I have just come back from a maker of hybrid sensor modules. They glue several kinds of bare chip onto one substrate, today on three manual stations. They want one automatic in-line die bonder. We see a market for 120 a year. It is a premium product: accuracy and uptime sell it, though price still counts.

**What it handles**
- Sawn 200 mm wafers on film frames: 296 mm outside, 276 mm across flats, 1.2 mm thick. A lot is 25 frames, loaded by hand from the front.
- Dies of 1 to 15 mm, with at least four kinds on one substrate and no operator between kinds.
- Substrates 60 to 180 mm wide, up to 180 mm long and about 1 mm thick.
- Epoxy paste from standard 10 ml syringes.

**What it must achieve**
- 2,000 dies an hour.
- Placement within 15 micrometres at 3 sigma.
- Bond force adjustable from 1 to 20 N.

**Where it goes**
- In a SMEMA line running from the operator's left to right, board line 940 to 965 mm high, front rail fixed.
- At most 2,300 mm along the line, and 1,500 mm deep with screen and keyboard taken off.
- Through a clean-room door 1,000 mm wide and 2,000 mm high; loose attachments may come off.
- On a raised floor that allows 1,200 kg.
- Room at 20 to 25 °C. 400 V three-phase fused at 16 A, and dry air at 6 bar. There is no vacuum line.

**People**
- Moving parts guarded and interlocked to EN 60204-1 practice. The main cover must open with one hand, under 60 N, and stay where it is left.

Our shop mills, turns, welds, cuts and folds sheet, prints plastics and assembles electronics. We have regular suppliers for castings, forgings, extrusions, mouldings, springs, gears, plating and painting, and the usual catalogues for motion, air and vision parts.

---

**Where the wafer goes**

The brief sets three distances against each other: a wafer that must move 200 mm in x and in y over a fixed needle, a substrate up to 180 mm wide, and 1,500 mm of depth.

My first layout puts wafer and substrate side by side at one level. The wafer table reaches about 154 mm behind its centre and travels 100 mm further, and the conveyor rail is 12 mm thick. The substrate's edge is then 266 mm behind the needle. If the table runs under the conveyor instead, that edge can lie 90 mm behind it. The machine is 1,351 mm deep this way, from console bracket to signal lamp; side by side it would be about 1,527 mm and miss the limit. So the table's face is at 865 mm, the conveyor deck's underside at 900 mm and the board line at 950 mm. The price is a long vertical stroke for every die, and I come back to it.

For carrying the die I weigh a swinging arm against a gantry. An arm is quick but always places on one arc, so the substrate would need a second precise x-y table. The gantry reaches everything itself: 390 mm in x and 300 mm in y cover needle, upward camera, substrate and tool store.

**A short stiff loop from tool to wafer**

Fifteen micrometres leaves no room for sheet metal in the loop. A ribbed iron bed carries two iron pedestals, two 45 mm steel columns and an iron bridge, and the gantry hangs under the bridge. The conveyor passes through a 297 x 85 mm tunnel in each column, so the loop closes round it. The joints are dowelled and drawn down with M10 and M12 screws. Below is a welded tube base on four levelling feet with rubber mats. The housing stands on that base and does not touch the loop.

Bed, bridge and pedestals are sand-cast GJL-300. At 120 machines a year the patterns pay, and casting gives ribs and bosses where I want them. It asks for draft, rounded roots, and pads that stand proud for milling. The columns are plain slabs, so they are flame-cut from S355, stress-relieved and milled.

Both gantry axes have linear motors and 0.5 micrometre scales. The x axis moves about 25 kg, so its 200 N gives 8 m/s². A runaway at 1 m/s brings 0.5 x 25 x 1² = 12.5 J, and the 450 N peak over the 7 mm absorber stroke adds 3 J. Two 12 J absorbers at each end take that.

**Picking, turning, pressing**

The head's z axis is a 100 W servo with brake and an 8 x 10 ball screw. Bond force comes from a spring, not from motor current, so a touchdown is soft. With 0.8 mm wire, 4.5 mm mean diameter and 10 coils the rate is 71,000 x 0.8⁴ / (8 x 4.5³ x 10) = 4 N/mm. Compressed by 6.3 mm it gives 25 N. A hollow screw sets the preload.

Four kinds of die need four tools. Four spindles side by side, 42 mm apart, would widen head and travel by 126 mm each. The head plate sweeps 475 mm now; it would sweep 727 mm, and there are 626 mm between the columns. So there is one spindle and a bank of seven nests, with five holders. A ring magnet holds the holder with 50 N and no current, so a power cut does not drop the tool; a pulse in a coil releases it. Three balls in three vees locate it.

Under the wafer, five ejector heads sit on an indexed carousel. An air cylinder raises one to the tape, and an eccentric with 1.1 mm throw, so 2.2 mm of lift, raises its needle. After 0.5 mm of free play and 0.5 mm below the cap, the needle stands 1.2 mm proud.

**Feeding wafers and substrates**

The cassette stands on a lift in a well of the bed. Its slots are 6.35 mm apart, so from first to last is 152 mm, and the 200 mm lift brings all 25 to table height. A gripper on a lead screw draws the frame onto the table, where a small cylinder clamps it.

Substrates ride on belts in three sections. Lead screws set the widths from 50 to 200 mm. The dispenser has its own camera and x, y and z axes, and works upstream of the bond stage. An anvil or a vacuum stage lifts the substrate against the guide strips, so its top is always at the same height. The stage is 170 mm long and ends under a substrate of 180 mm; at 250 mm it would reach 78 mm past it, into the place of the next one. Anvil and stage plates are changed with the substrate, as each is 14 mm narrower than its track. The site has no vacuum line, so three venturis make it.

**Making the rest**

Rails and guide strips are 6063 extrusions. One machine takes 4.06 m of rail, or 487 m a year, enough for a die of our own; seats, ends and openings are milled. Most slides, brackets and plates are milled 6061, which keeps the moving mass down. The housing is mostly 2 mm DC01, laser-cut, rolled and welded. The hood is 4 mm antistatic polycarbonate, bent hot and sliding in acetal tracks. A few guards and circuit-board frames are printed in nylon, as they are too few for moulds. Motors, guides, screws, cylinders, cameras, valves and most electrics are bought; the two circuit boards and the cable harnesses are our own.

**Order of assembly**

Weld the base, level it, and fit and wire the electric and air plates. Hang lift and ejector in the bed and lower it on. Add wafer stage, changer, pedestals, inner conveyor, columns and dispenser. Build gantry and head under the bridge on a bench, then set the bridge on the columns. Wire and plumb what stands so far. Lower the housing over everything, then fit doors, panels, outer conveyors and console, and wire those. Map the axes last.

**Checking against the brief**

- Rate, 2,000 an hour: missed on substrates with few dies. The tip measures dies at about 987 mm, picks at 866 and places near 953. That is 2 x (121 + 34) = 310 mm of z per die. With a 5 mm screw lead it would take 1.24 s at 250 mm/s. Gantry moves add about 0.7 s, so motion alone would take 1.9 s, against the 1.8 s allowed, and with looking, settling and pressing I would expect at most 1,600 an hour while bonding. The 10 mm lead halves the z time, still leaves about 175 N and brings a die to 3,600 / 1,600 - 0.62 = 1.63 s at best. That leaves 0.17 s, too little for gluing, so the next substrate is glued while one is bonded. From stopper to needle there are up to 370 mm, enough for two of 180 mm with 10 mm between them, in which the stopper's 4 mm rod can rise. But a wafer change moves two frames by 308 mm each at 120 mm/s. That is 5.1 s, or what 30 dies leave over. Four kinds need at least three changes per substrate, so with fewer than about 90 dies on it the rate is missed. A quicker changer or a second place for a wafer has to be worked out; the model has neither. What changes of tool and substrate add is to be tested.
- Placement, 15 micrometres: to be tested. I estimate that 25 N moves the tip by about 2.
- Force, 1 to 20 N: the upper end is met, as the spring reaches 25 N; the low end is to be tested with vacuum on.
- Wafers: met. The table reaches 100 mm each way about the needle, and the cassette holds 25 frames.
- Dies, 1 to 15 mm: missed for large dies, the rest to be tested. The tip drawn is 3 mm, so smaller and larger tips for the same shank go into the machine's box, with finer needles for the smallest dies. Each ejector head has one needle, and a large die needs several under it. Their holder has to be worked out together with its spring and cap, and is not in the model. A 15 mm die is wider than the upward camera's 14 mm light way, so it is measured in several looks.
- Four kinds: met, with five tools and five ejector heads.
- Substrates: rails and reach are met, at 50 to 200 mm wide and 200 mm long. Stage and anvil plates are drawn for 80 mm; the others differ in width and, from 110 mm on, in the seat of their cylinder. The stage's last suction groove ends 135 mm from the stopper, so a shorter substrate leaves it open; plates with shorter grooves have yet to be drawn. A set for every substrate size ordered with a machine goes into its box. The needle stops 5 mm short of the fixed edge. Whether the buyer needs glue nearer to it is still to be asked; if so, the dispenser's x travel must reach further forward.
- Paste: met; the clamp takes a 10 ml syringe.
- Line: met, at 950 mm, left to right, front rail fixed, with two line sockets.
- Length: met, 2,051 mm over the end caps' screws. Depth: met, 1,351 mm with the console's arm lifted out.
- Door: met, 850 mm over the side handles and 1,752 mm high, with conveyors, console and signal tower off.
- Mass: I budgeted 900 kg; the pieces add up to about 990 kg. Met by that estimate, to be weighed.
- Supplies: met, with a 10 A main breaker and 6 bar air. Running at 20 to 25 °C is to be tested; fans cool cabinet and housing.
- Guarding: hood, flap and rear door are interlocked, and a stop brakes the servo drives before torque is removed. The air is not left to the machine board alone, as a fault there could let a cylinder close on a finger. The safety relay itself switches an electric dump valve at the air inlet, though the tool then loses its die at every stop. To be validated.
- Hood force: to be tested. The pane weighs about 2.5 kg and its bar and handle add to that; a spring balances most of it, and foam shoes hold the rest.
- Uptime: not shown. The lives of the head's z screw and belt, the force spring and the energy chains have to be worked out for 2,000 dies an hour, then proved in a long run.
- Price: not costed.

One more trade-off is still open: stopper and frame clamp cylinders are timed, not sensed, which saves switches but will not notice a sluggish cylinder. Each must get a switch before release. Stage and anvil are sensed already, by a steel pin in each plate and an inductive sensor.

design.py (build123d, millimetres) builds the pieces and their assembly, and ends with product, the parts list, where each made piece names the folder of its shop programs. Its other words: bodies: what moves as one, the first standing still; joins: how the copies of a body hold; joints: a tree, each at 0 in the pose drawn; stops: copies that meet at the end of a range; loops: pins that close a linkage; couples: gears, screws, belts and cables; followers: pushed along until they touch; springs: their two ends; order: each copy with the way it comes from, and how far; show: about six seconds of the product at work; yearly: how many are made in a year; spec: the ratings, loads, sizes and flows of such a product; drives: what moves each axis; tools: tool points with their payload; harnesses: wires and cables with their ends, holds and runs, cut to length. Part 1 of 11:

FILE: design.py
"""Multi-chip die bonder. x runs from the operator's front to the rear, y from the right side to the left, z up from the floor."""

from collections import namedtuple
from contextlib import contextmanager
from math import acos, cos, degrees, hypot, radians, sin, sqrt

from build123d import *


def about(middle, size):
    return middle - size / 2, middle + size / 2


def row(middle, pitch, count):
    return [middle + pitch * (k - (count - 1) / 2) for k in range(count)]


def polar(r, angle):
    return r * cos(radians(angle)), r * sin(radians(angle))


# ---- Main sizes ----
DEPTH, WIDTH = 1195, 780
MID_Y = WIDTH / 2
LEG_Z, FLOOR_Z, BASE_TOP = 78, 118, 636
WAIST_Z, SILL_Z = 765, 980
ARCH_X, ARCH_Z, ARCH_R = 774, 984, 750
BED_Z, BED_TOP = 646, 770
LINE_Z = 950  # board line, SMEMA 940 to 965
GUIDE_X = 560  # the fixed rail's guiding face
TRAY_X = (536, 822)  # over the conveyor's gussets

# ---- Ways, screws, materials and finishes ----
UP, DOWN, REAR, FRONT, LEFT, RIGHT = (0, 0, 1), (0, 0, -1), (1, 0, 0), (-1, 0, 0), (0, 1, 0), (0, -1, 0)
AXES = {"X": REAR, "Y": LEFT, "Z": UP}
ADD, CUT, KEEP = Mode.ADD, Mode.SUBTRACT, Mode.INTERSECT
STANDING = (Align.CENTER, Align.CENTER, Align.MIN)
HOME = Location()
BOTH = (-1, 1)
TIGHT = 0.005  # on the radius of a bearing seat, k5 and M7
PINCH = 0.02  # a dowel's hole is reamed this much under size
DATUM_H = 2  # the edge that a master rail is laid against
CAST_STOCK, PAD_RELIEF, SPOT_FACE = 5, 4, 3  # of the iron castings
# thread: pitch, clearance hole, ISO 4762 head, its key, counterbore
METRIC = {2: (0.4, 2.4, 3.8, 1.5, 4.5), 2.5: (0.45, 2.9, 4.5, 2, 5.5), 3: (0.5, 3.4, 5.5, 2.5, 6), 4: (0.7, 4.5, 7, 3, 8), 5: (0.8, 5.5, 8.5, 4, 9.5),
          6: (1, 6.6, 10, 5, 11), 8: (1.25, 9, 13, 6, 15), 10: (1.5, 11, 16, 8, 18), 12: (1.75, 13.5, 18, 10, 20), 16: (2, 17.5, 24, 14, 26)}
LOCKED = " with nylon thread lock"  # on all screws up to M6, against the gantry's jolts
SCREW_LENGTHS = (4, 5, 6, 8, 10, 12, 16, 20, 25, 30, 35, 40, 45, 50, 55, 60, 70, 80)
NOT_STOCKED = {(3, 16), (3, 25), (4, 20), (4, 25), (5, 25), (8, 55)}  # thread and length; the counterbore is sunk deeper for the next shorter screw
S235, S355, DC01, INOX, INOX_BAR = "mild steel S235", "structural steel S355", "steel DC01", "stainless steel 304", "stainless steel 303"
ALU, EXTRUDED, TOOLING_PLATE = "aluminium 6061-T6", "aluminium 6063-T6", "aluminium tooling plate"
IRON, POM, TURNING_STEEL = "cast iron GJL-300", "acetal (POM)", "free-cutting steel 11SMnPb30"
WHITE, GREY, SATIN, BLACK = "#dcd7cf paint", "#77787c paint", "aluminium", "black anodised"
BRUSHED, STEEL, ZINC, CHROME, PLASTIC, RUBBER = "stainless steel", "steel", "zinc steel", "chrome", "black plastic", "black rubber"

# ---- Catalogue sizes ----
Guide = namedtuple("Guide", "wide high total block_w block_l across along screw deep rail_screw pitch")
MINI_12, MINI_15 = Guide(12, 8, 13, 27, 45, 20, 20, 3, 4, 3, 25), Guide(15, 10, 16, 32, 42, 25, 20, 3, 4.5, 3, 40)
FULL_15, FULL_20 = Guide(15, 15, 28, 34, 61, 26, 26, 4, 6, 4, 60), Guide(20, 17.5, 30, 44, 77, 32, 36, 5, 7, 5, 60)
Stepper = namedtuple("Stepper", "side long holes screw")
NEMA_11, NEMA_17, NEMA_23 = Stepper(28, 32, 23, 2.5), Stepper(42, 48, 31, 3), Stepper(56.4, 76, 47.14, 4)
STEPPER_PILOT, SERVO_PILOT, SERVO_HOLES = 22, 30, [polar(23, angle) for angle in (45, 225)]
SCREW_HEIGHT, HOUSING_L, SCREW_L, LEAD = 21, 58, 405, 5  # of the 12 x 5 ball screw drives
NUT_D, NUT_L, NUT_CIRCLE, NUT_FLANGE = 24, 30, 32, 8
STANDOFF, HOUSING_FOOT, RETAINER_L, COUPLING_SCREWS = 50, 11, 6, (20, 34)
STOP_D, STOP_SHOULDER = 10, (6, 4.5)
HOME_SENSOR_L, SENSING_GAP, SENSOR_NUT_H = 40, 0.8, 2.5
FLAG_D, FLAG_L, FLAG_H = 6, 16, 3  # the steel pin that a home sensor sees, and how far it stands out
Coil = namedtuple("Coil", "wire outer active free fitted")

# ---- Base cabinet ----
TUBE, TOP_TUBE, TUBE_WALL = 60, 40, 4
DOOR_Z = (FLOOR_Z + TUBE, BASE_TOP - TOP_TUBE)
SKIN = 20  # the front door and the rear panel lie over the posts
POST_X = (SKIN + TUBE / 2, DEPTH - SKIN - TUBE / 2)
POST_Y = (TUBE / 2, WIDTH - TUBE / 2)
FLOOR_T = 5
PLATE_Z = FLOOR_Z + FLOOR_T
BAY = DEPTH - 2 * (SKIN + TUBE)
BEAM_W, SKID = SKIN + TUBE, 137
PANEL_T, PANEL_FOLD, SEAM = 1.5, 17, 2
SIDE_DOOR = (BAY - 2 * SEAM, DOOR_Z[1] - DOOR_Z[0] - 2 * SEAM)
END_DOOR_H = DOOR_Z[1] - FLOOR_Z - 2 * SEAM
END_DOOR_Z = (FLOOR_Z + DOOR_Z[1]) / 2
LATCH_Z, SIDE_LATCHES, REAR_LATCHES = 534, 900, 616
STRIP_H, STRIP_T = 40, 3  # door stops
DOOR_PIN_IN, DOOR_TILT = 11, 7  # a lift-off door stands on two pins under its latches, and is tilted out to come off them
VENT_Z, VENT_PITCH, VENT_D = 566, 10.5, 7
TOWER_Y = 676  # the control tower's inner face
FRONT_DOOR_W = TOWER_Y - 2 * SEAM
DOOR_HINGES = about(END_DOOR_Z, 340)
PIVOT = (8, FRONT_DOOR_W - 7)  # of the front door and the flap
FRONT_LATCH = (100, 455)
FOOT_Y = (35, WIDTH - 35)
PAD, PAD_H, PAD_SHIFT = 155, 12, 22
HANDLE_PITCH, LOCK_NUT_H = 94, 6.2
BED_SEATS = [(x, y) for x in (125, 1095) for y in (42, WIDTH - 42)]
INLET = (1030, 330)  # where the supply comes up through the floor
SUPPLY_LEAD = [(965, 110, 11), (985, -200, 11), (960, -500, 11)]

# ---- Electrics and air in the base ----
PLATE_H, PLATE_T = 440, 4
COMPUTER_H, STUD_COLLAR = 177, 3
VALVE_LEVEL, AIR_LEVEL = 298, 278
POWER_PLATE, SIDE_PLATE = 620, 400
POWER_X, SIDE_PLATE_X, DRIVE_Y, AIR_Y = 1000, 745, 540, 200
DIN_Z, DUCT_Z, DIN_L, SHORT_DIN_L = (110, 316), (213, 418), 560, 170
DUCT_SLOTS = row(-4, 18, 29)
GROMMET, GROMMET_D = (270, 34), 36  # in the power plate
DRIVE_LEVEL, DRIVER_LEVEL, TRUNK_Z = 343, 73, 300
TIE_BAR_X, TIE_BAR_Y, TIE_BAR_D = (52, DEPTH - 52), (80, 690), 6
FILTER_FAN_AT, FILTER_FAN_WAY = (290, 190), 125  # in the floor
STUDS_AT = {"right door": (-190, -90), "left door": (250, -90), "rear panel": (70, -70), "front door": (-250, 60)}  # the earth studs, from the middle of each door
TIE_BOW_L, TIE_BOW_H, TIE_BOW_R = 400, 30, 12
RISER_AT, RISER_Z, RISER_ARMS = 1130, (900, 1335), (970, 1260)  # of the cable risers behind the columns

# ---- Circuit boards. A port lists its nets from pin 1 on ----
BOARD_T, BOARD_LIFT = 1.6, 5
HEAD_BOARD, HEAD_BOARD_HOLES = (120, 62), [(x, 0) for x in about(0, 110)]
IO_BOARD, IO_BOARD_HOLES = (180, 100), [(x, y) for x in about(0, 170) for y in about(0, 90)]
DC, CAN = ("+24V", "GND"), ("CANH", "CANL")
WINDINGS, QUADRATURE = ("A1", "A2", "B1", "B2"), ("SUPPLY", "RETURN", "TRACK_A", "TRACK_B")
THETA_NETS = tuple(f"THETA_{net}" for net in (*WINDINGS, *QUADRATURE, "INDEX"))
WAFER_NETS = ("CASSETTE_SEATED", "LIFT_CLEAR", "FRAME_GRIPPED", "EJECTOR_DOWN")
SECTIONS, VACUUMS, HOMED = ("INPUT", "INNER", "OUTPUT"), ("TOOL", "EJECTOR", "STAGE"), ("CAROUSEL", "CHANGER", "DISPENSER")
PANEL_NETS, TOWER_NETS, NEIGHBOURS = ("START", "HALT", "RESET_KEY", "MODE", "SERVICE"), ("GREEN", "AMBER", "RED"), ("NEXT", "LAST")
HEAD_PORTS = {"J1": DC + CAN, "J2": THETA_NETS, "J3": (*THETA_NETS, "+24V", "HEAD_LIGHT", "+24V", "RELEASE", *DC, "TOUCHDOWN"),
              "J4": (*DC, "DIE_HELD"), "J5": (*DC, "PUFF", "PUFF_SET", "PUFF_LEVEL")}
IO_PORTS = {"J1": (*DC, "SAFE"), "J2": DC + CAN, "J3": [net for name in SECTIONS for net in (*DC, f"{name}_FULL")],
            "J4": [net for name in VACUUMS for net in (*DC, f"{name}_SUCK", f"{name}_TIGHT")],
            "J5": ("+24V", "UPWARD_LIGHT", "+24V", "WAFER_LIGHT", "+24V", "WORK_LAMP"), "J6": ("+24V", *PANEL_NETS, "GND"),
            "J7": ("+24V", *TOWER_NETS, *DC, *(net for name in NEIGHBOURS for net in (f"{name}_CALL_1", f"{name}_CALL_2", "+24V", f"{name}_READY"))),
            "J8": (*DC, *CAN, "GND", *CAN, "GND"), "J9": [*(net for name in HOMED for net in (*DC, f"{name}_HOME")), *DC, "FRAME_SEEN", *DC, "BOND_FORCE"],
            "J10": [net for name in WAFER_NETS for net in (*DC, name)]}
IO_FUSES = {ref: 1.5 if ref == "J5" else 1.1 for ref in IO_PORTS if ref != "J1"}  # amperes; each port's 24 V has a resettable fuse

# ---- Energy chains: outside section, bend radius, the straight lengths as drawn, and the bore of the strain reliefs ----
Chain = namedtuple("Chain", "high wide r fixed moving bore")
GANTRY_CHAIN, BEAM_CHAIN, TABLE_CHAIN = Chain(30, 40, 55, 286, 91, 21.5), Chain(30, 40, 55, 268, 38, 19.5), Chain(17, 28, 48, 205, 26, 11.5)
CHAIN_END, CHAIN_WALL, CHAIN_FOOT = 20, 2, 6
TROUGH_W, HANGER_T = 48, 6
GANTRY_BEND, BEAM_BEND, TABLE_BEND = (689, 167, 1284), (859, 508, 1126.5), (770, 115, BED_TOP + TABLE_CHAIN.high / 2 + TABLE_CHAIN.r)
CHAIN_SHELF_X, CHAIN_SHELF_Z = (792, 862), TABLE_BEND[2] + TABLE_CHAIN.r - TABLE_CHAIN.high / 2

# ---- Bed ----
BED_X, BED_Y, BED_H, BED_SKIN = (90, 1130), (22, WIDTH - 22), BED_TOP - BED_Z, 25
FLANK_X, FLANK_Y = (565, 790), 27  # machined flats for the outer conveyors
HANGER_PAD = ((490, 537), (104, 256))
CABLE_WAYS, EJECTOR_WAY = [(1060, 170), (1060, 610)], 170
EYE_BOLT, BED_EYES = 16, [(130, 110), (250, 731), (1095, 280), (1095, 500)]
WELL_X, WELL_Y = (175, 485), (35, 330)
BED_ROOMS = [((107, 160), (140, 270)), ((110, 410), (350, 520)), ((110, 410), (540, 708)), ((430, 620), (540, 708)), ((540, 620), (72, 330)),
             *((x, y) for x in ((640, 865), (885, 1110)) for y in ((72, 270), (290, 490), (510, 708)))]

# ---- Wafer handling ----
FRAME_D, FRAME_FLATS, FRAME_BORE, FRAME_T, TAPE_T, DIE_T = 296, 276, 250, 1.2, 0.1, 0.725  # film frame 200, wafer 200
SLOT_W, SLOT_PITCH, SLOTS, FIRST_SLOT = 277.5, 6.35, 25, 19
CASSETTE_W, CASSETTE_IN, CASSETTE_H, LID_T = 290, 268, 190, 12
GRIP, GRIP_Z = (110, 64, 7), FIRST_SLOT + 1.25 + 8.5 * SLOT_PITCH  # its folding handles; the front one's screws lie between the slots
GATE_Y, GATE_T, GATE_BACK, GATE_DROP = 66, 3, 142.3, 3.2  # the comb that locks the frames in
NEST_PLAY, NEST_WALL, NEST_H, NEST_LIP = 0.2, 3, 8, 2  # the platform's guides, back stops and front lips
SLIDEWAY_X, SLIDEWAY_T = (30, 115, WELL_X[0] - 3), 6  # the loading shelf's front, the end of its guides, and its rear
CASSETTE_EYE, LIGHT_BARRIER, LENS_OUT = (497, 220), (324, 1345), 14  # (x, y) on the bed; (y, z) on the bridge, plumb over the gap before the cassette's mouth
LOAD_X, LIFT_Y, PLATFORM_Z, LIFT_STROKE = 330, 180, 648, 200
LIFT_RAILS, LIFT_RAIL_L, LIFT_MOTOR_Z, LIFT_CARRIAGE_Z, LIFT_CARRIAGE_W, LIFT_BLOCKS = 100, 350, 236, (315, 435), 136, about(370, 64)
PICK, CAROUSEL_R, EJECTORS = (470, 435), 45, 5
HUB = (PICK[0] + CAROUSEL_R, PICK[1])
EJECTORS_AT = [polar(CAROUSEL_R, 180 + k * 360 / EJECTORS) for k in range(EJECTORS)]
INDEX_R = 55  # of the flag by which the carousel finds its zero
RING_D, RING_CIRCLES, RING_Z = (20, 41.5, 70), (28, 57), (7, 19)  # its index table: pilot, flange and outside, the bolt circles, and heights
EJECT_STROKE, CAM_D, CAM_THROW, CAM_Z, YOKE_Z, LIFTER_Y = 18, 14, 1.1, -85, -58, 40  # from the bed's top
HEAD_SEAT, HEAD_FLANGE, HEAD_LIFT = 36, 6, EJECT_STROKE - 1  # of the ejector heads
KEEPER_Z, KEEPER_T = HEAD_SEAT + HEAD_FLANGE + HEAD_LIFT, 3  # with stroke to spare, the cylinder presses plunger, head and keeper metal to metal: the seal is squeezed by 20%
CAM_STOP = (4.25, -13.5)  # (x, z) from the cam's axis of the pin against which it finds its zero
NEEDLE_SPRING, PLUNGER_PORT, PLUNGER_FLAT = Coil(0.6, 7, 10, 28, 20.5), 9, -6.5  # the nipple ends 1 short of the push rod
TABLE_AT, TABLE_T, TABLE_HALF, TABLE_REACH = (375, 488, 865), 12, 148, 100
TABLE_X = (LOAD_X - TABLE_AT[0], PICK[0] + TABLE_REACH - TABLE_AT[0])
TABLE_Y = (PICK[1] - TABLE_REACH - TABLE_AT[1], PICK[1] + TABLE_REACH - TABLE_AT[1])
RISER_X, RISER_Y, RISER_H = (580, 980), (164, 560), 20
CROSS_X, CROSS_W, CROSS_Y, CROSS_T, CROSS_RAILS = 705, 130, (140, 590), 10, 100
CROSS_BLOCKS, CARRIER_BLOCKS, CROSS_RAIL_L = 64, 60, 340  # the blocks meet their stop bolts 2 beyond the range in x and 5 in y
CROSS_Z = BED_TOP + RISER_H + MINI_15.total
CARRIER_Y, CARRIER_W = TABLE_AT[1] - 90, 90
CARRIER_Z = CROSS_Z + CROSS_T + MINI_12.total
KEELS_Y, KEEL_H = ((190, 266), (334, 534)), 24  # under the cross slide, against twist
TABLE_PINS, TABLE_SCREWS = about(0, 100), about(0, 50)  # x and y from the carrier's middle
TABLE_SCREW_Y, TABLE_MOTOR_X, TABLE_MOTOR_Y = 300, 1035, 575
LEVER_AT, LEVER_ARM, CLAMP_Z = (160, -72), 18, 11  # from the table's centre
CLAMP_RANGE = (-1, 4)  # the lever grips at 0, with stroke left to squeeze
ROLLER_X, ROLLER_L, ROLLER_Y, AXLE_D = 70, 92, -TABLE_HALF - 7.5, 4
CHANGER_X, CHANGER_RAIL, CHANGER_POST_Y, NUT_LUG_Y = 135, (321, 751), 726, (-14, -5)  # all of the changer keeps out of the cassette's way from the flap
CHANGER_SCREW_X, CHANGER_SCREW_H, CHANGER_MOTOR_Y, CHANGER_END_Y, CHANGER_WAY = 173, 25, 731, 330, (460, 660)  # its screw lies under the deck cover
NUT_LUG_END = 19  # from the screw to where the home flag stands out
JAW_Y, JAW_GAP, POST_Y_OFF, POST_W = 690, 1.2, 23, 32
JAW_STROKE = JAW_GAP + FRAME_T + 2 * TAPE_T  # with no frame in them, the jaws meet
CHANGER_STROKE = JAW_Y - (LIFT_Y + FRAME_FLATS / 2 - 6)
LOADING = {"table x": TABLE_X[0], "lift": round(TABLE_AT[2] - PLATFORM_Z - FIRST_SLOT - (SLOTS - 1) * SLOT_PITCH - 0.2, 1)}  # the top slot meets the table
FRAME_OUT = LIFT_Y - TABLE_AT[1]  # from the table into the cassette
ARM_OVER = 18  # the changer's arm over the table
COVER_X, COVER_Y, COVER_LIP = (153, 590), (335, 688), 45

# ---- Conveyors; heights are from the board line, x from the guiding face ----
SUBSTRATE, WIDTH_RANGE = (80, 200, 1), (50, 200)
INNER_L, OUTER_L, SECTION_GAP = WIDTH - 8, 628, 8
INNER_RODS, OUTER_RODS, ROD_D, ROD_Z = 520, 398, 12, -18
BALL_BUSH_D, BALL_BUSH_L = 19, 28
ROD_SEAT, BUSH_SEAT = ROD_D + 0.04, BALL_BUSH_D - 2 * PINCH
RAIL_T, RAIL_Z, STRIP_Z = 12, (-36, 2), (2, 12)
RAIL_SECTION = [(-RAIL_T, RAIL_Z[0]), (0, RAIL_Z[0]), (0, -7), (4.5, -7), (4.5, -1.1), (0, -1.1), (0, RAIL_Z[1]), (-RAIL_T, RAIL_Z[1])]
STRIP_SECTION = [(-20, STRIP_Z[0]), (2.5, STRIP_Z[0]), (2.5, STRIP_Z[0] + 2), (-2, STRIP_Z[1]), (-20, STRIP_Z[1])]
LEAD_IN = (12, 1.5)  # at the ends of rails and strips
PULLEY_D, PULLEY_Z, PULLEY_IN, WIDTH_SCREW_IN, SHAFT_FLATS = 28, -15, 20, 50, 10
GUSSET_T, TRAY_Z = 4, -40
ROD_X = (TRAY_X[0] + GUSSET_T - GUIDE_X, TRAY_X[1] - GUSSET_T - GUIDE_X)
MOTOR_X = ROD_X[1] - 33
PEDESTAL_X, PEDESTAL_W, PEDESTAL_H = (520, 1060), 65, 130
PORTAL_Y = (BED_Y[0] + PEDESTAL_W / 2, BED_Y[1] - PEDESTAL_W / 2)
DECK_Z, DECK_T = BED_TOP + PEDESTAL_H, 10
STAGE_Y, STAGE_SPAN, STAGE_T, STAGE_STROKE, STOPPER_Y, LIFTER_X = 408, (-125, 45), 10, 6, 273, 25  # the stage ends under a substrate 180 long, clear of the next one
STAGE_GAP = 4  # under the board line; a millimetre more clamps the substrate under the guide strips, with stroke to spare
ANVIL_Y, ANVIL_SPAN, LIFTER_L = 619, (-24, 40), 46  # clamps it likewise under the dispenser, on the same kind of cylinder
PLATE_MARGIN = 7  # stage and anvil are change parts, made for each substrate: narrower than its track by so much at each side
WIDE_LIFTER_X = 75  # for tracks from 110 on, the plates' cylinders stand on the deck's second seats
PLATE_SCREWS = [(side * 11, side * 16) for side in BOTH]
PLATE_FLAG_Z, PLATE_FLAG_Y = 4.4, {"stage": -70, "anvil": 0}  # the steel pin in each plate's rear edge
GALLERY, GALLERY_L = (18, 4.5), 130  # (x from the front edge, z) of the stage's vacuum gallery
SUCTION_IN, SUCTION_L, SUCTION_W = 13, 80, 4  # its grooves, the last so far from the rear edge
BANK_X, BANK_Y, BANK_H, NESTS, NEST_PITCH = 852, 420, 65, 7, 40
TARGET_Y, TARGET_W, SENSOR_Y = 290, 24, 165
CELL_T, AMPLIFIER_D, AMPLIFIER_L, AMPLIFIER_LUG = 6, 12, 40, (-8, 11)  # of the bond force sensor
AMPLIFIER_AT, DECK_NOTCH_Y = (GUIDE_X - RAIL_T - AMPLIFIER_D / 2 - 1, 196, 922), 160
EYE_AT, EYE_L, EYE_ARM, EYE_BRACKET_T = (522, 379, 899), 25, (13, 21), 6  # the frame sensor's lens; its bracket's sizes are from there
EYE_BACK, EYE_SCREWS = GUIDE_X - RAIL_T - EYE_AT[0], ((32, 41), (8, 33))
RAIL_WINDOW, RAIL_HOLES = (246, 930), ((156, 931), (355, 931), (483, 922))  # (y, z) in the inner fixed rail
SENSOR_HOLES = ((-39, -22), (-30, -13), (33, -13), (57, -13), (57, -22))  # spare seats for sensors in the outer moving rails: inward from each guide rod, and z
FORCE_SPRING, TOOL_FLOAT = Coil(0.8, 5.3, 10, 18.3, 18), 6  # 25 N at the end; its screw sets the preload to 0.5 N over the vacuum's lift
SHANK_SEAT, SPLINE_Z, SHANK_COLLAR, SHANK_PORT, SHANK_TOP = 14, (20, 32), 34, 36, 38.5  # heights over the tip
HOLDER_D, HOLDER_TOP, BALL_D, BALL_CIRCLE, BALL_SUNK = 32, 34, 3, 27, 0.6  # the holder's three-ball seat
BALL_ANGLES, HOLDER_FLAT, TOOLS = (60, 180, 300), 14, 5  # the flat keeps a parked holder's vees in line with the balls
COIL_D, COIL_H, MAGNET_T = (16, 22), 10, 1.5  # 400 ampere-turns of the coil cancel those of the magnet, which holds with 50 N
DELIVERY = 800  # from the bond stage out onto an outer conveyor
TRAY_BOLTS, TRAY_FOOT = about(sum(ROD_X) / 2, 160), 655 - LINE_Z
TRAY_PIN_Z, TRAY_PIN_SEAT, TRAY_PIN_OUT = TRAY_FOOT + 50, 6.02, 6  # a pin in each face of the spacers locates the tray on the bed

# ---- Portal ----
COLUMN_T, TUNNEL, COLUMN_PIN = 45, ((18, 315), 85), 9
TOE_L, TOE_T = 24, 10  # by which a column's front leg is bolted down
DOWEL_D, DOWEL_L, PEDESTAL_DOWELS, BRIDGE_DOWEL = 10, 30, (50, 430), 80  # from a column's front
BOLT_WINDOW = ((350, 500), (30, 368))  # (x, z) in a column
BRIDGE_Z, BRIDGE_H, BRIDGE_FLOOR = 1313, 115, 25
BRIDGE_X, NOSE_FRONT, NOSE_Y = (540, 1100), 400, (240, 510)
GANTRY_Y, GANTRY_RAILS, GANTRY_RAIL_L, GANTRY_TRACK_L = 375, 190, 650, 640
BRIDGE_EYES = [(x, y) for x in (645, 955) for y in PORTAL_Y]
CAMERA_WAY = ((68, BRIDGE_FLOOR, BRIDGE_H), (32, 0, BRIDGE_FLOOR))  # diameter, from, to: the wafer camera's seat and bore
READER, READER_Z = (373, 468), BRIDGE_Z - 37
LAMP = (355, 178, 1192)
UP_CAMERA, UP_CAMERA_Z, MIRROR_BACK = (495, 523), 947, 24
WORKING_DISTANCE, WAFER_LENS_D = 65, 28  # of the telecentric lenses; of the long lens on the bridge

# ---- Gantry and bond head; sizes are from the tool's tip ----
TOOL_AT = (600, 525, 990)
X_RANGE, Y_RANGE, Z_RANGE = (-135, 255), (-250, 50), (-127, 10)
SADDLE_X, SADDLE_W, SADDLE_T, SADDLE_BLOCKS = (-30, 214), 240, 25, 155
SADDLE_TOP = BRIDGE_Z - FULL_20.total - TOOL_AT[2]
BEAM_X, BEAM_Y, BEAM_T, BEAM_RAILS, BEAM_RAIL_L, BEAM_TRACK_L = (64, 214), (-435, 85), 30, 114, 480, 400
BEAM_Z = SADDLE_TOP - SADDLE_T - BEAM_T
CARRIAGE_Y, CARRIAGE_T = (-150, 0), 12
CARRIAGE_TOP = BEAM_Z - FULL_15.total
HEAD_X, HEAD_Y, HEAD_Z = (48, 60), (CARRIAGE_Y[0], 25), (30, 250)
Z_RAILS, Z_RAIL_L, Z_BLOCK, Z_SCREW, Z_LEAD, Z_MOTOR_X = (-110, 0), 215, 200, (30, -55), 10, 88.5
SLIDE_X = HEAD_X[0] - MINI_12.total
TONGUE_X, TONGUE_Y, RAIL_WAY = (22, HEAD_X[0] - DATUM_H - 1), -31, 15  # the slide's tongue is a channel astride the rail: 25 N move the tip 2 micrometres
SPINDLE_Z, SPINDLE_W, SPINDLE_SPAN = (52, 95), 42, 25
SPINDLE_END, PRELOAD_THREAD = SHANK_COLLAR + TOOL_FLOAT - SPINDLE_Z[0], (-6, 9)  # from the housing's underside
THETA_L, THETA_PORT = 46, 38
NOSE_D, NOSE_L, GLAND_Z = 3.5, 3, (26, 27.5)  # the motor shaft's nose, and the room of its O-ring in the spindle, which squeezes it by 24%
FOOT_BEARING, FOOT_BOSS, FOOT_NUTS = (-7, 2), 7, -3  # heights in the head's foot
TAKE_UP = 2  # the z motor slides so far to tension its belt
HEAD_CAMERA = (-6, -48)
BUFFER_DROP, BUFFER_BLOCK_H, BUFFER_REACH = 35, 50, 10  # the blocks stand so far beyond the gantry's range
ABSORBER_L, ABSORBER_STROKE = 32, 7
BUFFER_PAIR = about(362, 116)  # x has two absorbers at each end, astride the gantry's centre of mass: 24 J for the 16 J of a runaway at 1 m/s and peak force; y brings 6 J

# ---- Dispenser; sizes are from its motor's axis on the shelf ----
DISPENSER_AT, DISPENSER_RANGE, DISPENSER_STROKE = (693, 647, 1095), (-35, 155), 20
MINI_SLIDE_W, MINI_SLIDE_T, MINI_SLIDE_MOTOR = 30, (14, 20), 30  # its y and z slides: table, heights of body and table, length of the motor
MINI_SLIDE_L = MINI_SLIDE_W + DISPENSER_STROKE
Y_SLIDE_X, Z_SLIDE_Z = -32, -59
SHELF_X, SHELF_Y, SHELF_RAIL = (-72, 192), (16, 56), 41
PITCH_R, BACKLASH = 15, 0.05  # module 1, 30 teeth; the teeth of pinion and rack each stand 1 beyond the pitch line, to which both are drawn
SYRINGE_AT, SYRINGE_L, NEEDLE_GAP, CLAMP_H = (-93, -12), 104, 0.05, 15  # the gap is that at the end of the stroke
SYRINGE_SEAT = LINE_Z + STRIP_Z[0] + NEEDLE_GAP + DISPENSER_STROKE + SYRINGE_L - DISPENSER_AT[2]
DISPENSER_CAMERA = -30  # from the needle; it finds the substrate's marks at each stop of the belts
GUARD_T = 2.5  # of the printed guards

# ---- Housing ----
SHEET = 2
SKIRT_Z = BASE_TOP + 4
TOWER_R = 768
NOSE_X, TOWER_X = ARCH_X - ARCH_R, ARCH_X - TOWER_R
BACK_X, WALL_TOP = DEPTH - SHEET, 1560
OPENING_R, OPENING_X = (709, 755), DEPTH - 14  # of the side panels
PORT_X, PORT_Z = (468, 865), 974  # where the conveyor passes
PORT_GUARD_X, PORT_GUARD_Z, PORT_GUARD_D, PORT_GUARD_T = (440, TRAY_X[0] - 2), (680, 1050), 16, 3
RIM_Y = (34, TOWER_Y - 10)  # inner edges of the two rims
RING_Y, RING_T = 25, 3  # the right arch's inner face, and the sheet of both walls that carry the tracks
ROOF_R, ROOF_FROM, ROOF_Y, APRON_Z = 714, 62, (124, 653), 1405
TRACK_R, TRACK_W, TRACK_TO, GROOVE = (716, 742), 12, 123, 8
HOOD_R, HOOD_T, HOOD_OPEN, HOOD_ARC, HOOD_MORE = 731, 4, 43, 65, 12
HOOD_Y = (RING_Y + TRACK_W - GROOVE + 1, TOWER_Y - TRACK_W + GROOVE - 1)
SHOE_ANGLES, SHOE_L, SHOE_H, SHOE_SUNK = (6, HOOD_ARC - 6), 40, 4, 2
HOOD_SPRING = Coil(1.3, 14.5, 230, 325, 489.5)  # pulls along the track with 25 N at the sill and 9 N at 43 degrees, as the hood's weight does
ANCHOR_L, ANCHOR_D, ANCHOR_ANGLE = 22, 5, 85
ANCHOR_R = HOOD_R - HOOD_T - 6 - ANCHOR_L
HOOD_MID, HOOD_W = sum(HOOD_Y) / 2, HOOD_Y[1] - HOOD_Y[0]
FLAP_D, SILL_D, SILL_FROM = 55, 180, 130
BEARER_X, BEARER_Z = (22, SILL_D - 4), (SILL_Z - 9.5, SILL_Z - 1.5)  # the cassette passes under it
FLAP_Z = (WAIST_Z + SEAM, SILL_Z - 1.5 - SEAM)
SIDE_HANDLES, SIDE_HANDLE_Z = (302, 1086), 1360
TAB_W, TAB_T, JAMB_X = 40, 6, 100
RIGHT_SCREWS = [(703, 1678), (128, 914), (1060, 914), (337, 1323), (1060, 1323)]
LEFT_SCREWS = [(703, 1720), (82, 914), (1060, 914), (415, 1426), (1060, 1286)]
SKIRT_HOLES = [(222, 706), (275, 669), (469, 669), (1065, 706), (1045, 669), (930, 669)]  # for docking line equipment
HATCH_Y, HATCH_Z, HATCH_R, HATCH_T, BORDER = (135, 645), (762, 1427), 28, 5, 36
HATCH_SCREW_Z = row(1083, 77, 9)
HINGE_Z, HINGE_AT = (811, 1352), (DEPTH + 9, 651)
COWL_Y, COWL_Z, COWL_D = (202, 578), (1150, 1368), 45
FAN_Y, FAN_Z = about(MID_Y, 170), 1265
SOCKET_Y, SOCKET_Z = about(MID_Y, 112), 826
HATCH_HANDLE = (214, 1106)
POLE, POLE_Z, LAMP_Z, LAMP_H = (DEPTH + 33, 713), 1503, 1755, 38
POLE_SCREW_Z, POLE_CABLE_Z = (1540, 1561), 1458
HOOD_SWITCH_Y, FLAP_SWITCH_Z, HATCH_SWITCH_Z = 75, 900, 1045  # interlocks
CATCH_D, CATCH_H, FLAP_CATCH_Z, FLAP_STOP_W, HATCH_CATCH = 16, 4.5, 945, 25, (HATCH_Y[0] + 16, 1106)
CONTROL_Y = 722
STOP_ANGLE, BUTTON_ANGLES, SELECTOR_ANGLE = 44, (39.5, 35.5, 31.5), 27.5
MAIN_SWITCH_Z, KEY_SWITCH_Z = 950, 890

# ---- Console ----
ARM_X, ARM_D, ARM_WALL, ARM_BEND, ARM_CRANK = -56, 60, 3, 150, 31
BRACKET_Z, BRACKET_W = (562, 634), 92
ARM_BEARING, PIVOT_L, CONSOLE_WAY = 40, 46, (704, 575)  # (y, z) where its cables enter the base
ARM_Z = (BRACKET_Z[1] + 6, 800, 940, 1026)  # foot, the two bends, top
ARM_SWING = (-40, 20)
LUG_R, LUG_ANGLES, LUG_W, LUG_H = 24, about(90, 10), 6, 5  # the swing's stop
CONSOLE_YAW, MONITOR_TILT, TILT = 10, 8, 21  # screen and keypad tilt as far each way; the keypad lies on its lower stop
FLANGE_L, FLANGE_T, COLUMN_W = 76, 8, 80
KNUCKLE, KNUCKLE_W, KNUCKLE_END, CABLE_BORE = 34, 52, 17, 20
YOKE_T, YOKE_THROAT, YOKE_L = 32, 20, 32
PIVOT_D, SHOULDER_L, SHOULDER_SUNK, LINING_T, DISC_SPRING_H, BUSH_D = 8, 8, 4, 1, 1.1, 16
MONITOR_PIVOT, KEYPAD_PIVOT = (0, 103), (-58, FLANGE_T + KNUCKLE / 2)
MONITOR_W, MONITOR_Z, BEZEL_T = 300, (YOKE_L, 310), 3
SCREEN_W, SCREEN_Z, SCREEN_PORT = 236, (76, 273), (7, 0, 130)
KEYPAD_X, KEYPAD_W, KEYPAD_EDGE, KEYPAD_SKIN = (-208, -YOKE_L), 310, 3, 4
PALM_REST, PALM_Y = 26, -50  # how far it stands out, and where it begins
KEYS_X, KEYS_Y = (-152, -54), (-66, 136)
CONTROLLER_X, CONTROLLER_Y = (-140, -100), (-20, 40)  # under the keys
JOYSTICK, TRACKBALL, ENTER_KEY = (-75, -113), (-159, -110), (-114, -120)


# ---- Features. A section across "X" is drawn in (y, z), across "Y" in (x, z), across "Z" in (x, y) ----

def across(axis, level):
    return {"X": Plane.YZ, "Y": Plane.XZ, "Z": Plane.XY}[axis].offset(-level if axis == "Y" else level)


def block(x, y, z, mode=ADD, r=0, axis="Z"):
    """A box between limits; r rounds the edges that run along axis."""
    spans = [sorted(x), sorted(y), sorted(z)]
    if not r:
        with Locations(tuple((a + b) / 2 for a, b in spans)):
            Box(*(b - a for a, b in spans), mode=mode)
        return
    start, end = spans.pop("XYZ".index(axis))
    with BuildSketch(across(axis, start)) as section:
        with Locations(tuple((a + b) / 2 for a, b in spans)):
            RectangleRounded(*(b - a for a, b in spans), r)
    extrude(section.sketch, end - start, dir=AXES[axis], mode=mode)


def rod(d, span, mode=ADD, axis="Z", at=((0, 0),)):
    """Round bosses or, cut, holes."""
    with BuildSketch(across(axis, min(span))) as section:
        with Locations(*at):
            Circle(d / 2)
    extrude(section.sketch, max(span) - min(span), dir=AXES[axis], mode=mode)


def bore(d, span, axis="Z", at=((0, 0),), lead=0.5):
    """Reamed or bored seats, with a lead-in at the first of span."""
    rod(d, span, CUT, axis, at)
    mouth, inward = across(axis, span[0]), Vector(AXES[axis]) * (span[1] - span[0])
    with Locations(*(facing(mouth.from_local_coords(point), inward) for point in at)):
        Cone(d / 2 + lead, d / 2 - lead, 2 * lead, align=STANDING, mode=CUT)


def hexagon(flats, span, mode=ADD):
    with BuildSketch(across("Z", min(span))) as section:
        RegularPolygon(flats / 2, 6, major_radius=False)
    extrude(section.sketch, max(span) - min(span), mode=mode)


def outline(plane, points):
    """A closed sketch: (u, v) is a corner, (u, v, r) a rounded one, (u, v, -c) a chamfered one, ("arc", u, v) a point on the arc between its neighbours."""
    with BuildSketch(plane) as section:
        with BuildLine():
            for before, point, after in zip(points[-1:] + points[:-1], points, points[1:] + points[:1]):
                if point[0] == "arc":
                    ThreePointArc(before[:2], point[1:], after[:2])
                elif after[0] != "arc":
                    Line(point[:2], after[:2])
        make_face()
        for u, v, r in [point for point in points if len(point) == 3 and point[0] != "arc"]:
            (fillet if r > 0 else chamfer)(section.vertices().sort_by_distance((u, v, 0))[0], abs(r))
    return section.sketch


def prism(axis, points, span, mode=ADD):
    extrude(outline(across(axis, min(span)), points), max(span) - min(span), dir=AXES[axis], mode=mode)


def turned(points, mode=ADD):
    """A profile of (radius, z), revolved about z."""
    revolve(outline(Plane.XZ, points), Axis.Z, mode=mode)


def corners(u, v, r):
    return [(u[0], v[0], r), (u[1], v[0], r), (u[1], v[1], r), (u[0], v[1], r)]


def drafted(axis, points, span, angle, r=0, mode=ADD):
    """A cast body or, cut, a cast room: it narrows from the first of span to the second, where r rounds its edges."""
    plane = across(axis, span[0])
    depth = (span[1] - span[0]) * plane.z_dir.dot(Vector(AXES[axis]))
    with BuildPart() as form:
        extrude(outline(Plane.XY, points), abs(depth), taper=angle)
        if r:
            fillet(form.edges().group_by(Axis.Z)[-1], r)
    add(plane.location * (form.part if depth > 0 else form.part.mirror(Plane.XY)), mode=mode)


def rooted(points, span, angle, r):
    """A cast pad or wall along z, with a fillet where it stands on the piece."""
    drafted("Z", points, span, angle)
    foot = outline(across("Z", span[0]), points).face().outer_wire()
    fillet([edge for edge in edges().filter_by_position(Axis.Z, span[0] - 0.01, span[0] + 0.01) if foot.distance_to(edge.position_at(0.5)) < 0.01], r)


def folded(axis, path, span, t):
    """Sheet of thickness t, lying to the left of path, bent at an inside radius of t."""
    ways = [((b[0] - a[0]) / hypot(b[0] - a[0], b[1] - a[1]), (b[1] - a[1]) / hypot(b[0] - a[0], b[1] - a[1])) for a, b in zip(path, path[1:])]
    near, far = [], []
    for (u, v), a, b in zip(path, ways[:1] + ways, ways + ways[-1:]):
        bend, mitre = a[0] * b[1] - a[1] * b[0], t / (1 + a[0] * b[0] + a[1] * b[1])
        radii = ((), ()) if abs(bend) < 1e-9 else ((2 * t,), (t,)) if bend > 0 else ((t,), (2 * t,))
        near.append((u, v, *radii[0]))
        far.append((u - (a[1] + b[1]) * mitre, v + (a[0] + b[0]) * mitre, *radii[1]))
    prism(axis, near + far[::-1], span)


def pan(wide, high, deep, t):
    """A panel about z, its face on z = 0, its four edges folded down, with open corners."""
    for axis, size, other in (("Y", wide, high), ("X", high, wide)):
        folded(axis, [(size / 2, -deep), (size / 2, 0), (-size / 2, 0), (-size / 2, -deep)], about(0, other - 4 * t), t)


def box_tube(wide, high, wall, length):
    """Hollow section along x."""
    block(about(0, length), about(0, wide), about(0, high), r=wall * 1.5, axis="X")
    block(about(0, length), about(0, wide - 2 * wall), about(0, high - 2 * wall), CUT, r=wall / 2, axis="X")


def screw_holes(piece):
    """The clearance holes, counterbores and tapped holes of the screws that the assembly gives this piece."""
    for (d, depth), mouths in HOLES.get(piece, {}).items():
        with Locations(*(facing(at, way) for at, way in mouths)):
            Cylinder(d / 2, depth, align=STANDING, mode=CUT)


def on_arch(r, angle):
    """(x, z) on a circle about the arch's centre; the angle rises from the front."""
    return ARCH_X - r * cos(radians(angle)), ARCH_Z + r * sin(radians(angle))


def angle_at(r, x):
    return degrees(acos((ARCH_X - x) / r))


def arch(r, start, end, corner=None):
    """The points of an arc of the arch; corner rounds its last one."""
    return [on_arch(r, start), ("arc", *on_arch(r, (start + end) / 2)), (*on_arch(r, end), *([corner] if corner else []))]


def sector(radii, start, end, span, mode=ADD):
    """Part of a ring about the y axis."""
    inner, outer = ([polar(r, 180 - a) for a in (start, (start + end) / 2, end)] for r in radii)
    prism("Y", [inner[0], ("arc", *inner[1]), inner[2], outer[2], ("arc", *outer[1]), outer[0]], span, mode)


def arch_place(r, angle, y):
    """z points out of the arch, x up along it."""
    x, z = on_arch(r, angle)
    return Pos(x, y, z) * Rot(0, angle - 90, 0)


# ---- Standard parts ----

def make_cap_screw(d, length):
    """ISO 4762."""
    with BuildPart() as part:
        rod(d, (-length, 0))
        rod(METRIC[d][2], (0, d))
        hexagon(METRIC[d][3], (0.45 * d, d), CUT)
    return part.part


def make_button_screw(d, length):
    """ISO 7380."""
    with BuildPart() as part:
        turned([(0, -length), (d / 2, -length), (d / 2, 0), (0.95 * d, 0), (0.95 * d, 0.08 * d), ("arc", 0.72 * d, 0.37 * d), (0.39 * d, 0.55 * d), (0, 0.55 * d)])
        hexagon(0.62 * d, (0.22 * d, d), CUT)
    return part.part


def make_set_screw(d, length):
    """ISO 4026."""
    with BuildPart() as part:
        rod(d, (-length, 0))
        hexagon(d / 2, (-0.4 * d, 0), CUT)
    return part.part


def make_pin(d, length):
    """ISO 2338."""
    with BuildPart() as part:
        rod(d, (0, length))
        chamfer(part.edges().filter_by(GeomType.CIRCLE), d / 10)
    return part.part


def make_ring(bore, outside, width):
    with BuildPart() as part:
        rod(outside, (0, width))
        rod(bore, (0, width), CUT)
    return part.part


# ---- Guides, motors and screw drives ----

def guide_rail(size, length, gap=0, mode=ADD):
    """Along x, standing on z = 0, with a ball groove in each flank."""
    half, top, groove = size.wide / 2 + gap, size.high + gap, size.high - 2.5
    flank = [(half, 0), (half, groove - 1), (half - 1, groove), (half, groove + 1), (half, top)]
    prism("X", flank + [(-y, z) for y, z in flank[::-1]], about(0, length), mode)


def guide_block(size):
    block(about(0, size.block_l), about(0, size.block_w), (size.high * 0.35, size.total))
    guide_rail(size, size.block_l, 0.03, CUT)


def square(pitch):
    return [(x, y, 0) for x in about(0, pitch) for y in about(0, pitch)]


def stepper_case(size, shaft=5):
    block(about(0, size.side), about(0, size.side), (-size.long, 0), r=size.side / 12)
    rod(STEPPER_PILOT, (0, 2))
    rod(shaft + 0.1, (-10, 2), CUT)


def motor_shaft(d, length):
    """With a flat toward +x."""
    rod(d, (-10, length))
    block((d / 2 - 0.5, d), about(0, d), (4, length), CUT)


def servo_case(length):
    block(about(0, 40), about(0, 40), (-length, 0), r=3)
    for x, y, _ in square(32):
        block(about(x, 9), about(y, 9), (-length, -5), CUT)
    rod(SERVO_PILOT, (0, 2.5))
    rod(8.1, (-10, 2.5), CUT)


def flange_nut(screw, body, long, flange, flats, thick):
    """Its flange lies under z = 0, its body over it."""
    rod(flange, (-thick, 0))
    block(about(0, flange), about(0, flats), (-thick, 0), KEEP)
    rod(body, (0, long))
    rod(screw + 0.1, (-thick, long), CUT)


def nut_seat(span, axis, at):
    """For a 12 x 5 ball nut that enters at the first of span; the screw passes on."""
    mouth, end = span
    bore(NUT_D + 0.2, (mouth, mouth + (NUT_L + 2) * (1 if end > mouth else -1)), axis, [at])
    rod(14, span, CUT, axis, [at])


def retainer(d, inside, long):
    """A threaded ring that clamps a bearing's outer ring, slotted for its key."""
    turned([(inside / 2, 0), (d / 2, 0, -0.6), (d / 2, long, -0.6), (inside / 2, long)])
    block(about(0, d), about(0, 3.5), (long - 1.5, long), CUT)


def coil_spring(size):
    rod(size.outer, (0, size.fitted))
    rod(size.outer - 2 * size.wire, (0, size.fitted), CUT)


def small_cylinder():
    block(about(0, 18), about(0, 18), (-25, 0), r=2)
    rod(4.1, (-20, 0), CUT)


def make_small_block():
    with BuildPart() as part:
        guide_block(MINI_12)
        screw_holes("Small block")
    return part.part


def make_medium_block():
    with BuildPart() as part:
        guide_block(MINI_15)
        screw_holes("Medium block")
    return part.part


def make_servo_case():
    with BuildPart() as part:
        servo_case(75)
        screw_holes("Servo case")
    return part.part


def make_servo_shaft():
    with BuildPart() as part:
        motor_shaft(8, 25)
    return part.part

def make_brake_servo_case():
    with BuildPart() as part:
        servo_case(110)
        screw_holes("Brake servo case")
    return part.part


def make_brake_servo_shaft():
    with BuildPart() as part:
        motor_shaft(8, 25)
    return part.part


def make_small_stepper_case():
    with BuildPart() as part:
        stepper_case(NEMA_11)
        screw_holes("Small stepper case")
    return part.part


def make_small_stepper_shaft():
    with BuildPart() as part:
        motor_shaft(5, 20)
    return part.part


def make_screw_housing():
    """Carries the servo and the screw's fixed bearing, and shuts the coupling in; it stands on its -y face."""
    with BuildPart() as part:
        long = HOUSING_L + RETAINER_L
        block(about(0, 2 * SCREW_HEIGHT), about(0, 2 * SCREW_HEIGHT), (0, long))
        block(about(0, 66), (-SCREW_HEIGHT, HOUSING_FOOT - SCREW_HEIGHT), (0, long))
        bore(SERVO_PILOT + 0.04, (0, 4))
        rod(25, (0, 44), CUT)
        rod(18, (0, long), CUT)
        rod(22 - 2 * TIGHT, (HOUSING_L - 11, long), CUT)
        rod(24, (HOUSING_L - 3, long), CUT)
        rod(6, (0, SCREW_HEIGHT), CUT, "Y", [(0, z) for z in COUPLING_SCREWS])
        screw_holes("Screw housing")
    return part.part


def make_bearing_retainer():
    with BuildPart() as part:
        retainer(24, 18, RETAINER_L)
    return part.part


def make_stop_bolt():
    """The blocks meet its collar; the shoulder under that sits in the counterbore of the rail's end hole, and keeps the blow off the thread."""
    with BuildPart() as part:
        rod(3, (-15, 0))
        rod(STOP_SHOULDER[0] - 0.2, (0.1 - STOP_SHOULDER[1], 0))
        rod(STOP_D, (0, 4.5))
        hexagon(2.5, (2, 4.5), CUT)
    return part.part


def make_lock_nut():
    with BuildPart() as part:
        hexagon(10.8, (0, 6))
        rod(8, (0, 6), CUT)
    return part.part


def make_hose_nipple():
    with BuildPart() as part:
        hexagon(7, (0, 3))
        turned([(0, -3.5), (2.5, -3.5), (2.5, 3), (1.4, 3), (1.4, 7), (1.8, 7), (1.3, 10), (0, 10)])
        rod(2, (-3.5, 10), CUT)
    return part.part


def make_tail_block():
    with BuildPart() as part:
        block(about(0, 52), (-SCREW_HEIGHT, 14), (0, 12))
        bore(22 - 2 * TIGHT, (0, 7.5))
        rod(18, (0, 12), CUT)
        screw_holes("Tail block")
    return part.part


def make_coupling():
    with BuildPart() as part:
        rod(20, (0, 26))
        rod(8.02, (0, 26), CUT)
        screw_holes("Coupling")
    return part.part


def make_table_screw():
    with BuildPart() as part:
        turned([(0, 28), (4, 28), (4, HOUSING_L), (6, HOUSING_L), (6, SCREW_L), (4, SCREW_L), (4, SCREW_L + 9), (0, SCREW_L + 9)])
        block((3.5, 5), about(0, 8), (28, 40), CUT)
    return part.part


def make_ball_nut():
    with BuildPart() as part:
        flange_nut(12, NUT_D, NUT_L, 40, 26, NUT_FLANGE)
        screw_holes("Ball nut")
    return part.part


def make_standoff():
    with BuildPart() as part:
        hexagon(7, (0, STANDOFF))
        rod(4, (-6, 0))
        screw_holes("Standoff")
    return part.part


def make_camera(lens=16):
    with BuildPart() as part:
        rod(lens, (0, 65))
        rod(lens - 2, (0, 4), CUT)  # the filter thread
        block(about(0, 29), about(0, 29), (65, 105), r=2)
    return part.part


# ---- Base cabinet ----


def make_foot_beam():
    with BuildPart() as part:
        block(about(0, BEAM_W), about(0, WIDTH), (0, FLOOR_Z - LEG_Z))
        rod(16, (0, FLOOR_Z - LEG_Z), CUT, at=[(POST_X[0] - BEAM_W / 2, y - MID_Y) for y in FOOT_Y])
    return part.part


def make_skid():
    with BuildPart() as part:
        block((0, SKID), about(0, TUBE), (0, FLOOR_Z - LEG_Z))
    return part.part


def make_post():
    with BuildPart() as part:
        box_tube(TUBE, TUBE, TUBE_WALL, DOOR_Z[1] - FLOOR_Z)
    return part.part


def make_bottom_rail():
    with BuildPart() as part:
        box_tube(TUBE, TUBE, TUBE_WALL, BAY)
    return part.part


def top_rail(length):
    """Mitred at both ends; the long side is toward -y."""
    box_tube(TUBE, TOP_TUBE, TUBE_WALL, length)
    prism("Z", [(-length / 2, -TUBE / 2), (length / 2, -TUBE / 2), (length / 2 - TUBE, TUBE / 2), (TUBE - length / 2, TUBE / 2)], about(0, TOP_TUBE), KEEP)


def make_top_side_rail():
    with BuildPart() as part:
        top_rail(DEPTH)
    return part.part


def make_top_rear_rail():
    with BuildPart() as part:
        top_rail(WIDTH)
        screw_holes("Top rear rail")
    return part.part


def make_top_front_rail():
    with BuildPart() as part:
        top_rail(WIDTH)
        screw_holes("Top front rail")
    return part.part


def make_cabinet_floor():
    with BuildPart() as part:
        block(about(0, DEPTH - 2 * SKIN), about(0, WIDTH - 2 * TUBE), (0, FLOOR_T))
        block(about(FILTER_FAN_AT[0] - DEPTH / 2, FILTER_FAN_WAY), about(FILTER_FAN_AT[1] - MID_Y, FILTER_FAN_WAY), (0, FLOOR_T), CUT, r=2)
        screw_holes("Cabinet floor")
    return part.part


def make_bed_pad():
    with BuildPart() as part:
        block(about(0, 60), about(0, 36), (0, BED_Z - BASE_TOP))
        screw_holes("Bed pad")
    return part.part


def make_side_door_stop():
    with BuildPart() as part:
        block(about(0, BAY), (0, STRIP_H), (-STRIP_T, 0))
    return part.part


def make_latch_striker():
    with BuildPart() as part:
        block((0, STRIP_T), (-20, 20), about(0, 40))
    return part.part


def make_door_pin():
    """The door's bottom flange rests on its collar."""
    with BuildPart() as part:
        turned([(0, 0), (5, 0), (5, SEAM), (3, SEAM), (3, SEAM + 8, -1.5), (0, SEAM + 8)])
    return part.part


def pin_holes(high, pitch):
    rod(7, (-high / 2, PANEL_T - high / 2), CUT, "Y", [(x, -DOOR_PIN_IN) for x in about(0, pitch)])


def make_front_filler():
    with BuildPart() as part:
        half = (WIDTH - TOWER_Y) / 2
        folded("Y", [(half, -SKIN - 10), (half, 0), (-half, 0), (-half, -SKIN - 1.5)], (PLATE_Z - END_DOOR_Z, DOOR_Z[1] - END_DOOR_Z), 2)
        rod(26, (-2, 0), CUT, at=[(TOWER_Y + half - CONSOLE_WAY[0], CONSOLE_WAY[1] - END_DOOR_Z)])
    return part.part


def make_side_door():
    with BuildPart() as part:
        pan(*SIDE_DOOR, PANEL_FOLD, PANEL_T)
        rod(22.3, (-PANEL_T, 0), CUT, at=[(x, LATCH_Z - sum(DOOR_Z) / 2) for x in about(0, SIDE_LATCHES)])
        pin_holes(SIDE_DOOR[1], SIDE_LATCHES)
    return part.part


def make_rear_panel():
    with BuildPart() as part:
        pan(WIDTH, END_DOOR_H, PANEL_FOLD, PANEL_T)
        rod(22.3, (-PANEL_T, 0), CUT, at=[(x, LATCH_Z - END_DOOR_Z) for x in about(0, REAR_LATCHES)])
        pin_holes(END_DOOR_H, REAR_LATCHES)
        rod(VENT_D, (-PANEL_T, 0), CUT, at=[(x, y) for x in row(0, VENT_PITCH, 26) for y in row(VENT_Z - END_DOOR_Z, VENT_PITCH, 4)])
    return part.part


def make_front_door():
    with BuildPart() as part:
        pan(FRONT_DOOR_W, END_DOOR_H, PANEL_FOLD, PANEL_T)
        rod(22.3, (-PANEL_T, 0), CUT, at=[(FRONT_DOOR_W / 2 - FRONT_LATCH[0], FRONT_LATCH[1] - END_DOOR_Z)])
        for z in DOOR_HINGES:
            block((-FRONT_DOOR_W / 2, 4 - FRONT_DOOR_W / 2), about(z - END_DOOR_Z, 50), (-PANEL_FOLD, -2 * PANEL_T), CUT)
    return part.part


def make_latch_housing():
    with BuildPart() as part:
        turned([(7, -16), (11, -16), (11, 0), (14, 0), (14, 2), (11.5, 4.5), (7, 4.5)])
    return part.part


def latch_cam():
    grip = PANEL_FOLD + STRIP_T
    rod(13.8, (-grip, 0))
    rod(5, (0, 4))
    block(about(0, 11), about(0, 2), (0, 4))
    block(about(0, 18), (-9, 36), (-grip - 4, -grip), r=4)


def make_latch_cam():
    with BuildPart() as part:
        latch_cam()
    return part.part


def make_door_lock_housing():
    with BuildPart() as part:
        block((-16, 74), about(0, 30), (0, 6), r=12)
        rod(22, (-16, 0))
        rod(14, (-16, 6), CUT)
    return part.part


def make_door_lock_cam():
    with BuildPart() as part:
        latch_cam()
    return part.part


def make_ring_nut():
    with BuildPart() as part:
        hexagon(26, (-5, 0))
        rod(22, (-5, 0), CUT)
    return part.part


def make_bow_handle():
    with BuildPart() as part:
        half = HANDLE_PITCH / 2
        prism("Y", [(-half - 6.5, 0), (6.5 - half, 0), (8 - half, 29, 4), (half - 8, 29, 4), (half - 6.5, 0), (half + 6.5, 0), (half + 6.5, 18, 4), (half - 4, 35, 4), (4 - half, 35, 4), (-half - 6.5, 18, 4)], about(0, 17))
        screw_holes("Bow handle")
    return part.part


def make_handle_nut():
    with BuildPart() as part:
        hexagon(8, (0, 4.7))
        turned([(0, 0), (3.75, 0), (3.75, LOCK_NUT_H, -0.5), (0, LOCK_NUT_H)])
        rod(5, (0, LOCK_NUT_H), CUT)
    return part.part


def make_hidden_hinge_pin_leaf():
    with BuildPart() as part:
        reach = TOWER_Y - PIVOT[1]
        prism("Z", [(-3, -3), (18, -3), (18, reach), (13, reach), (13, 3), (-3, 3)], (-20, 0))
        rod(5, (0, 20))
    return part.part
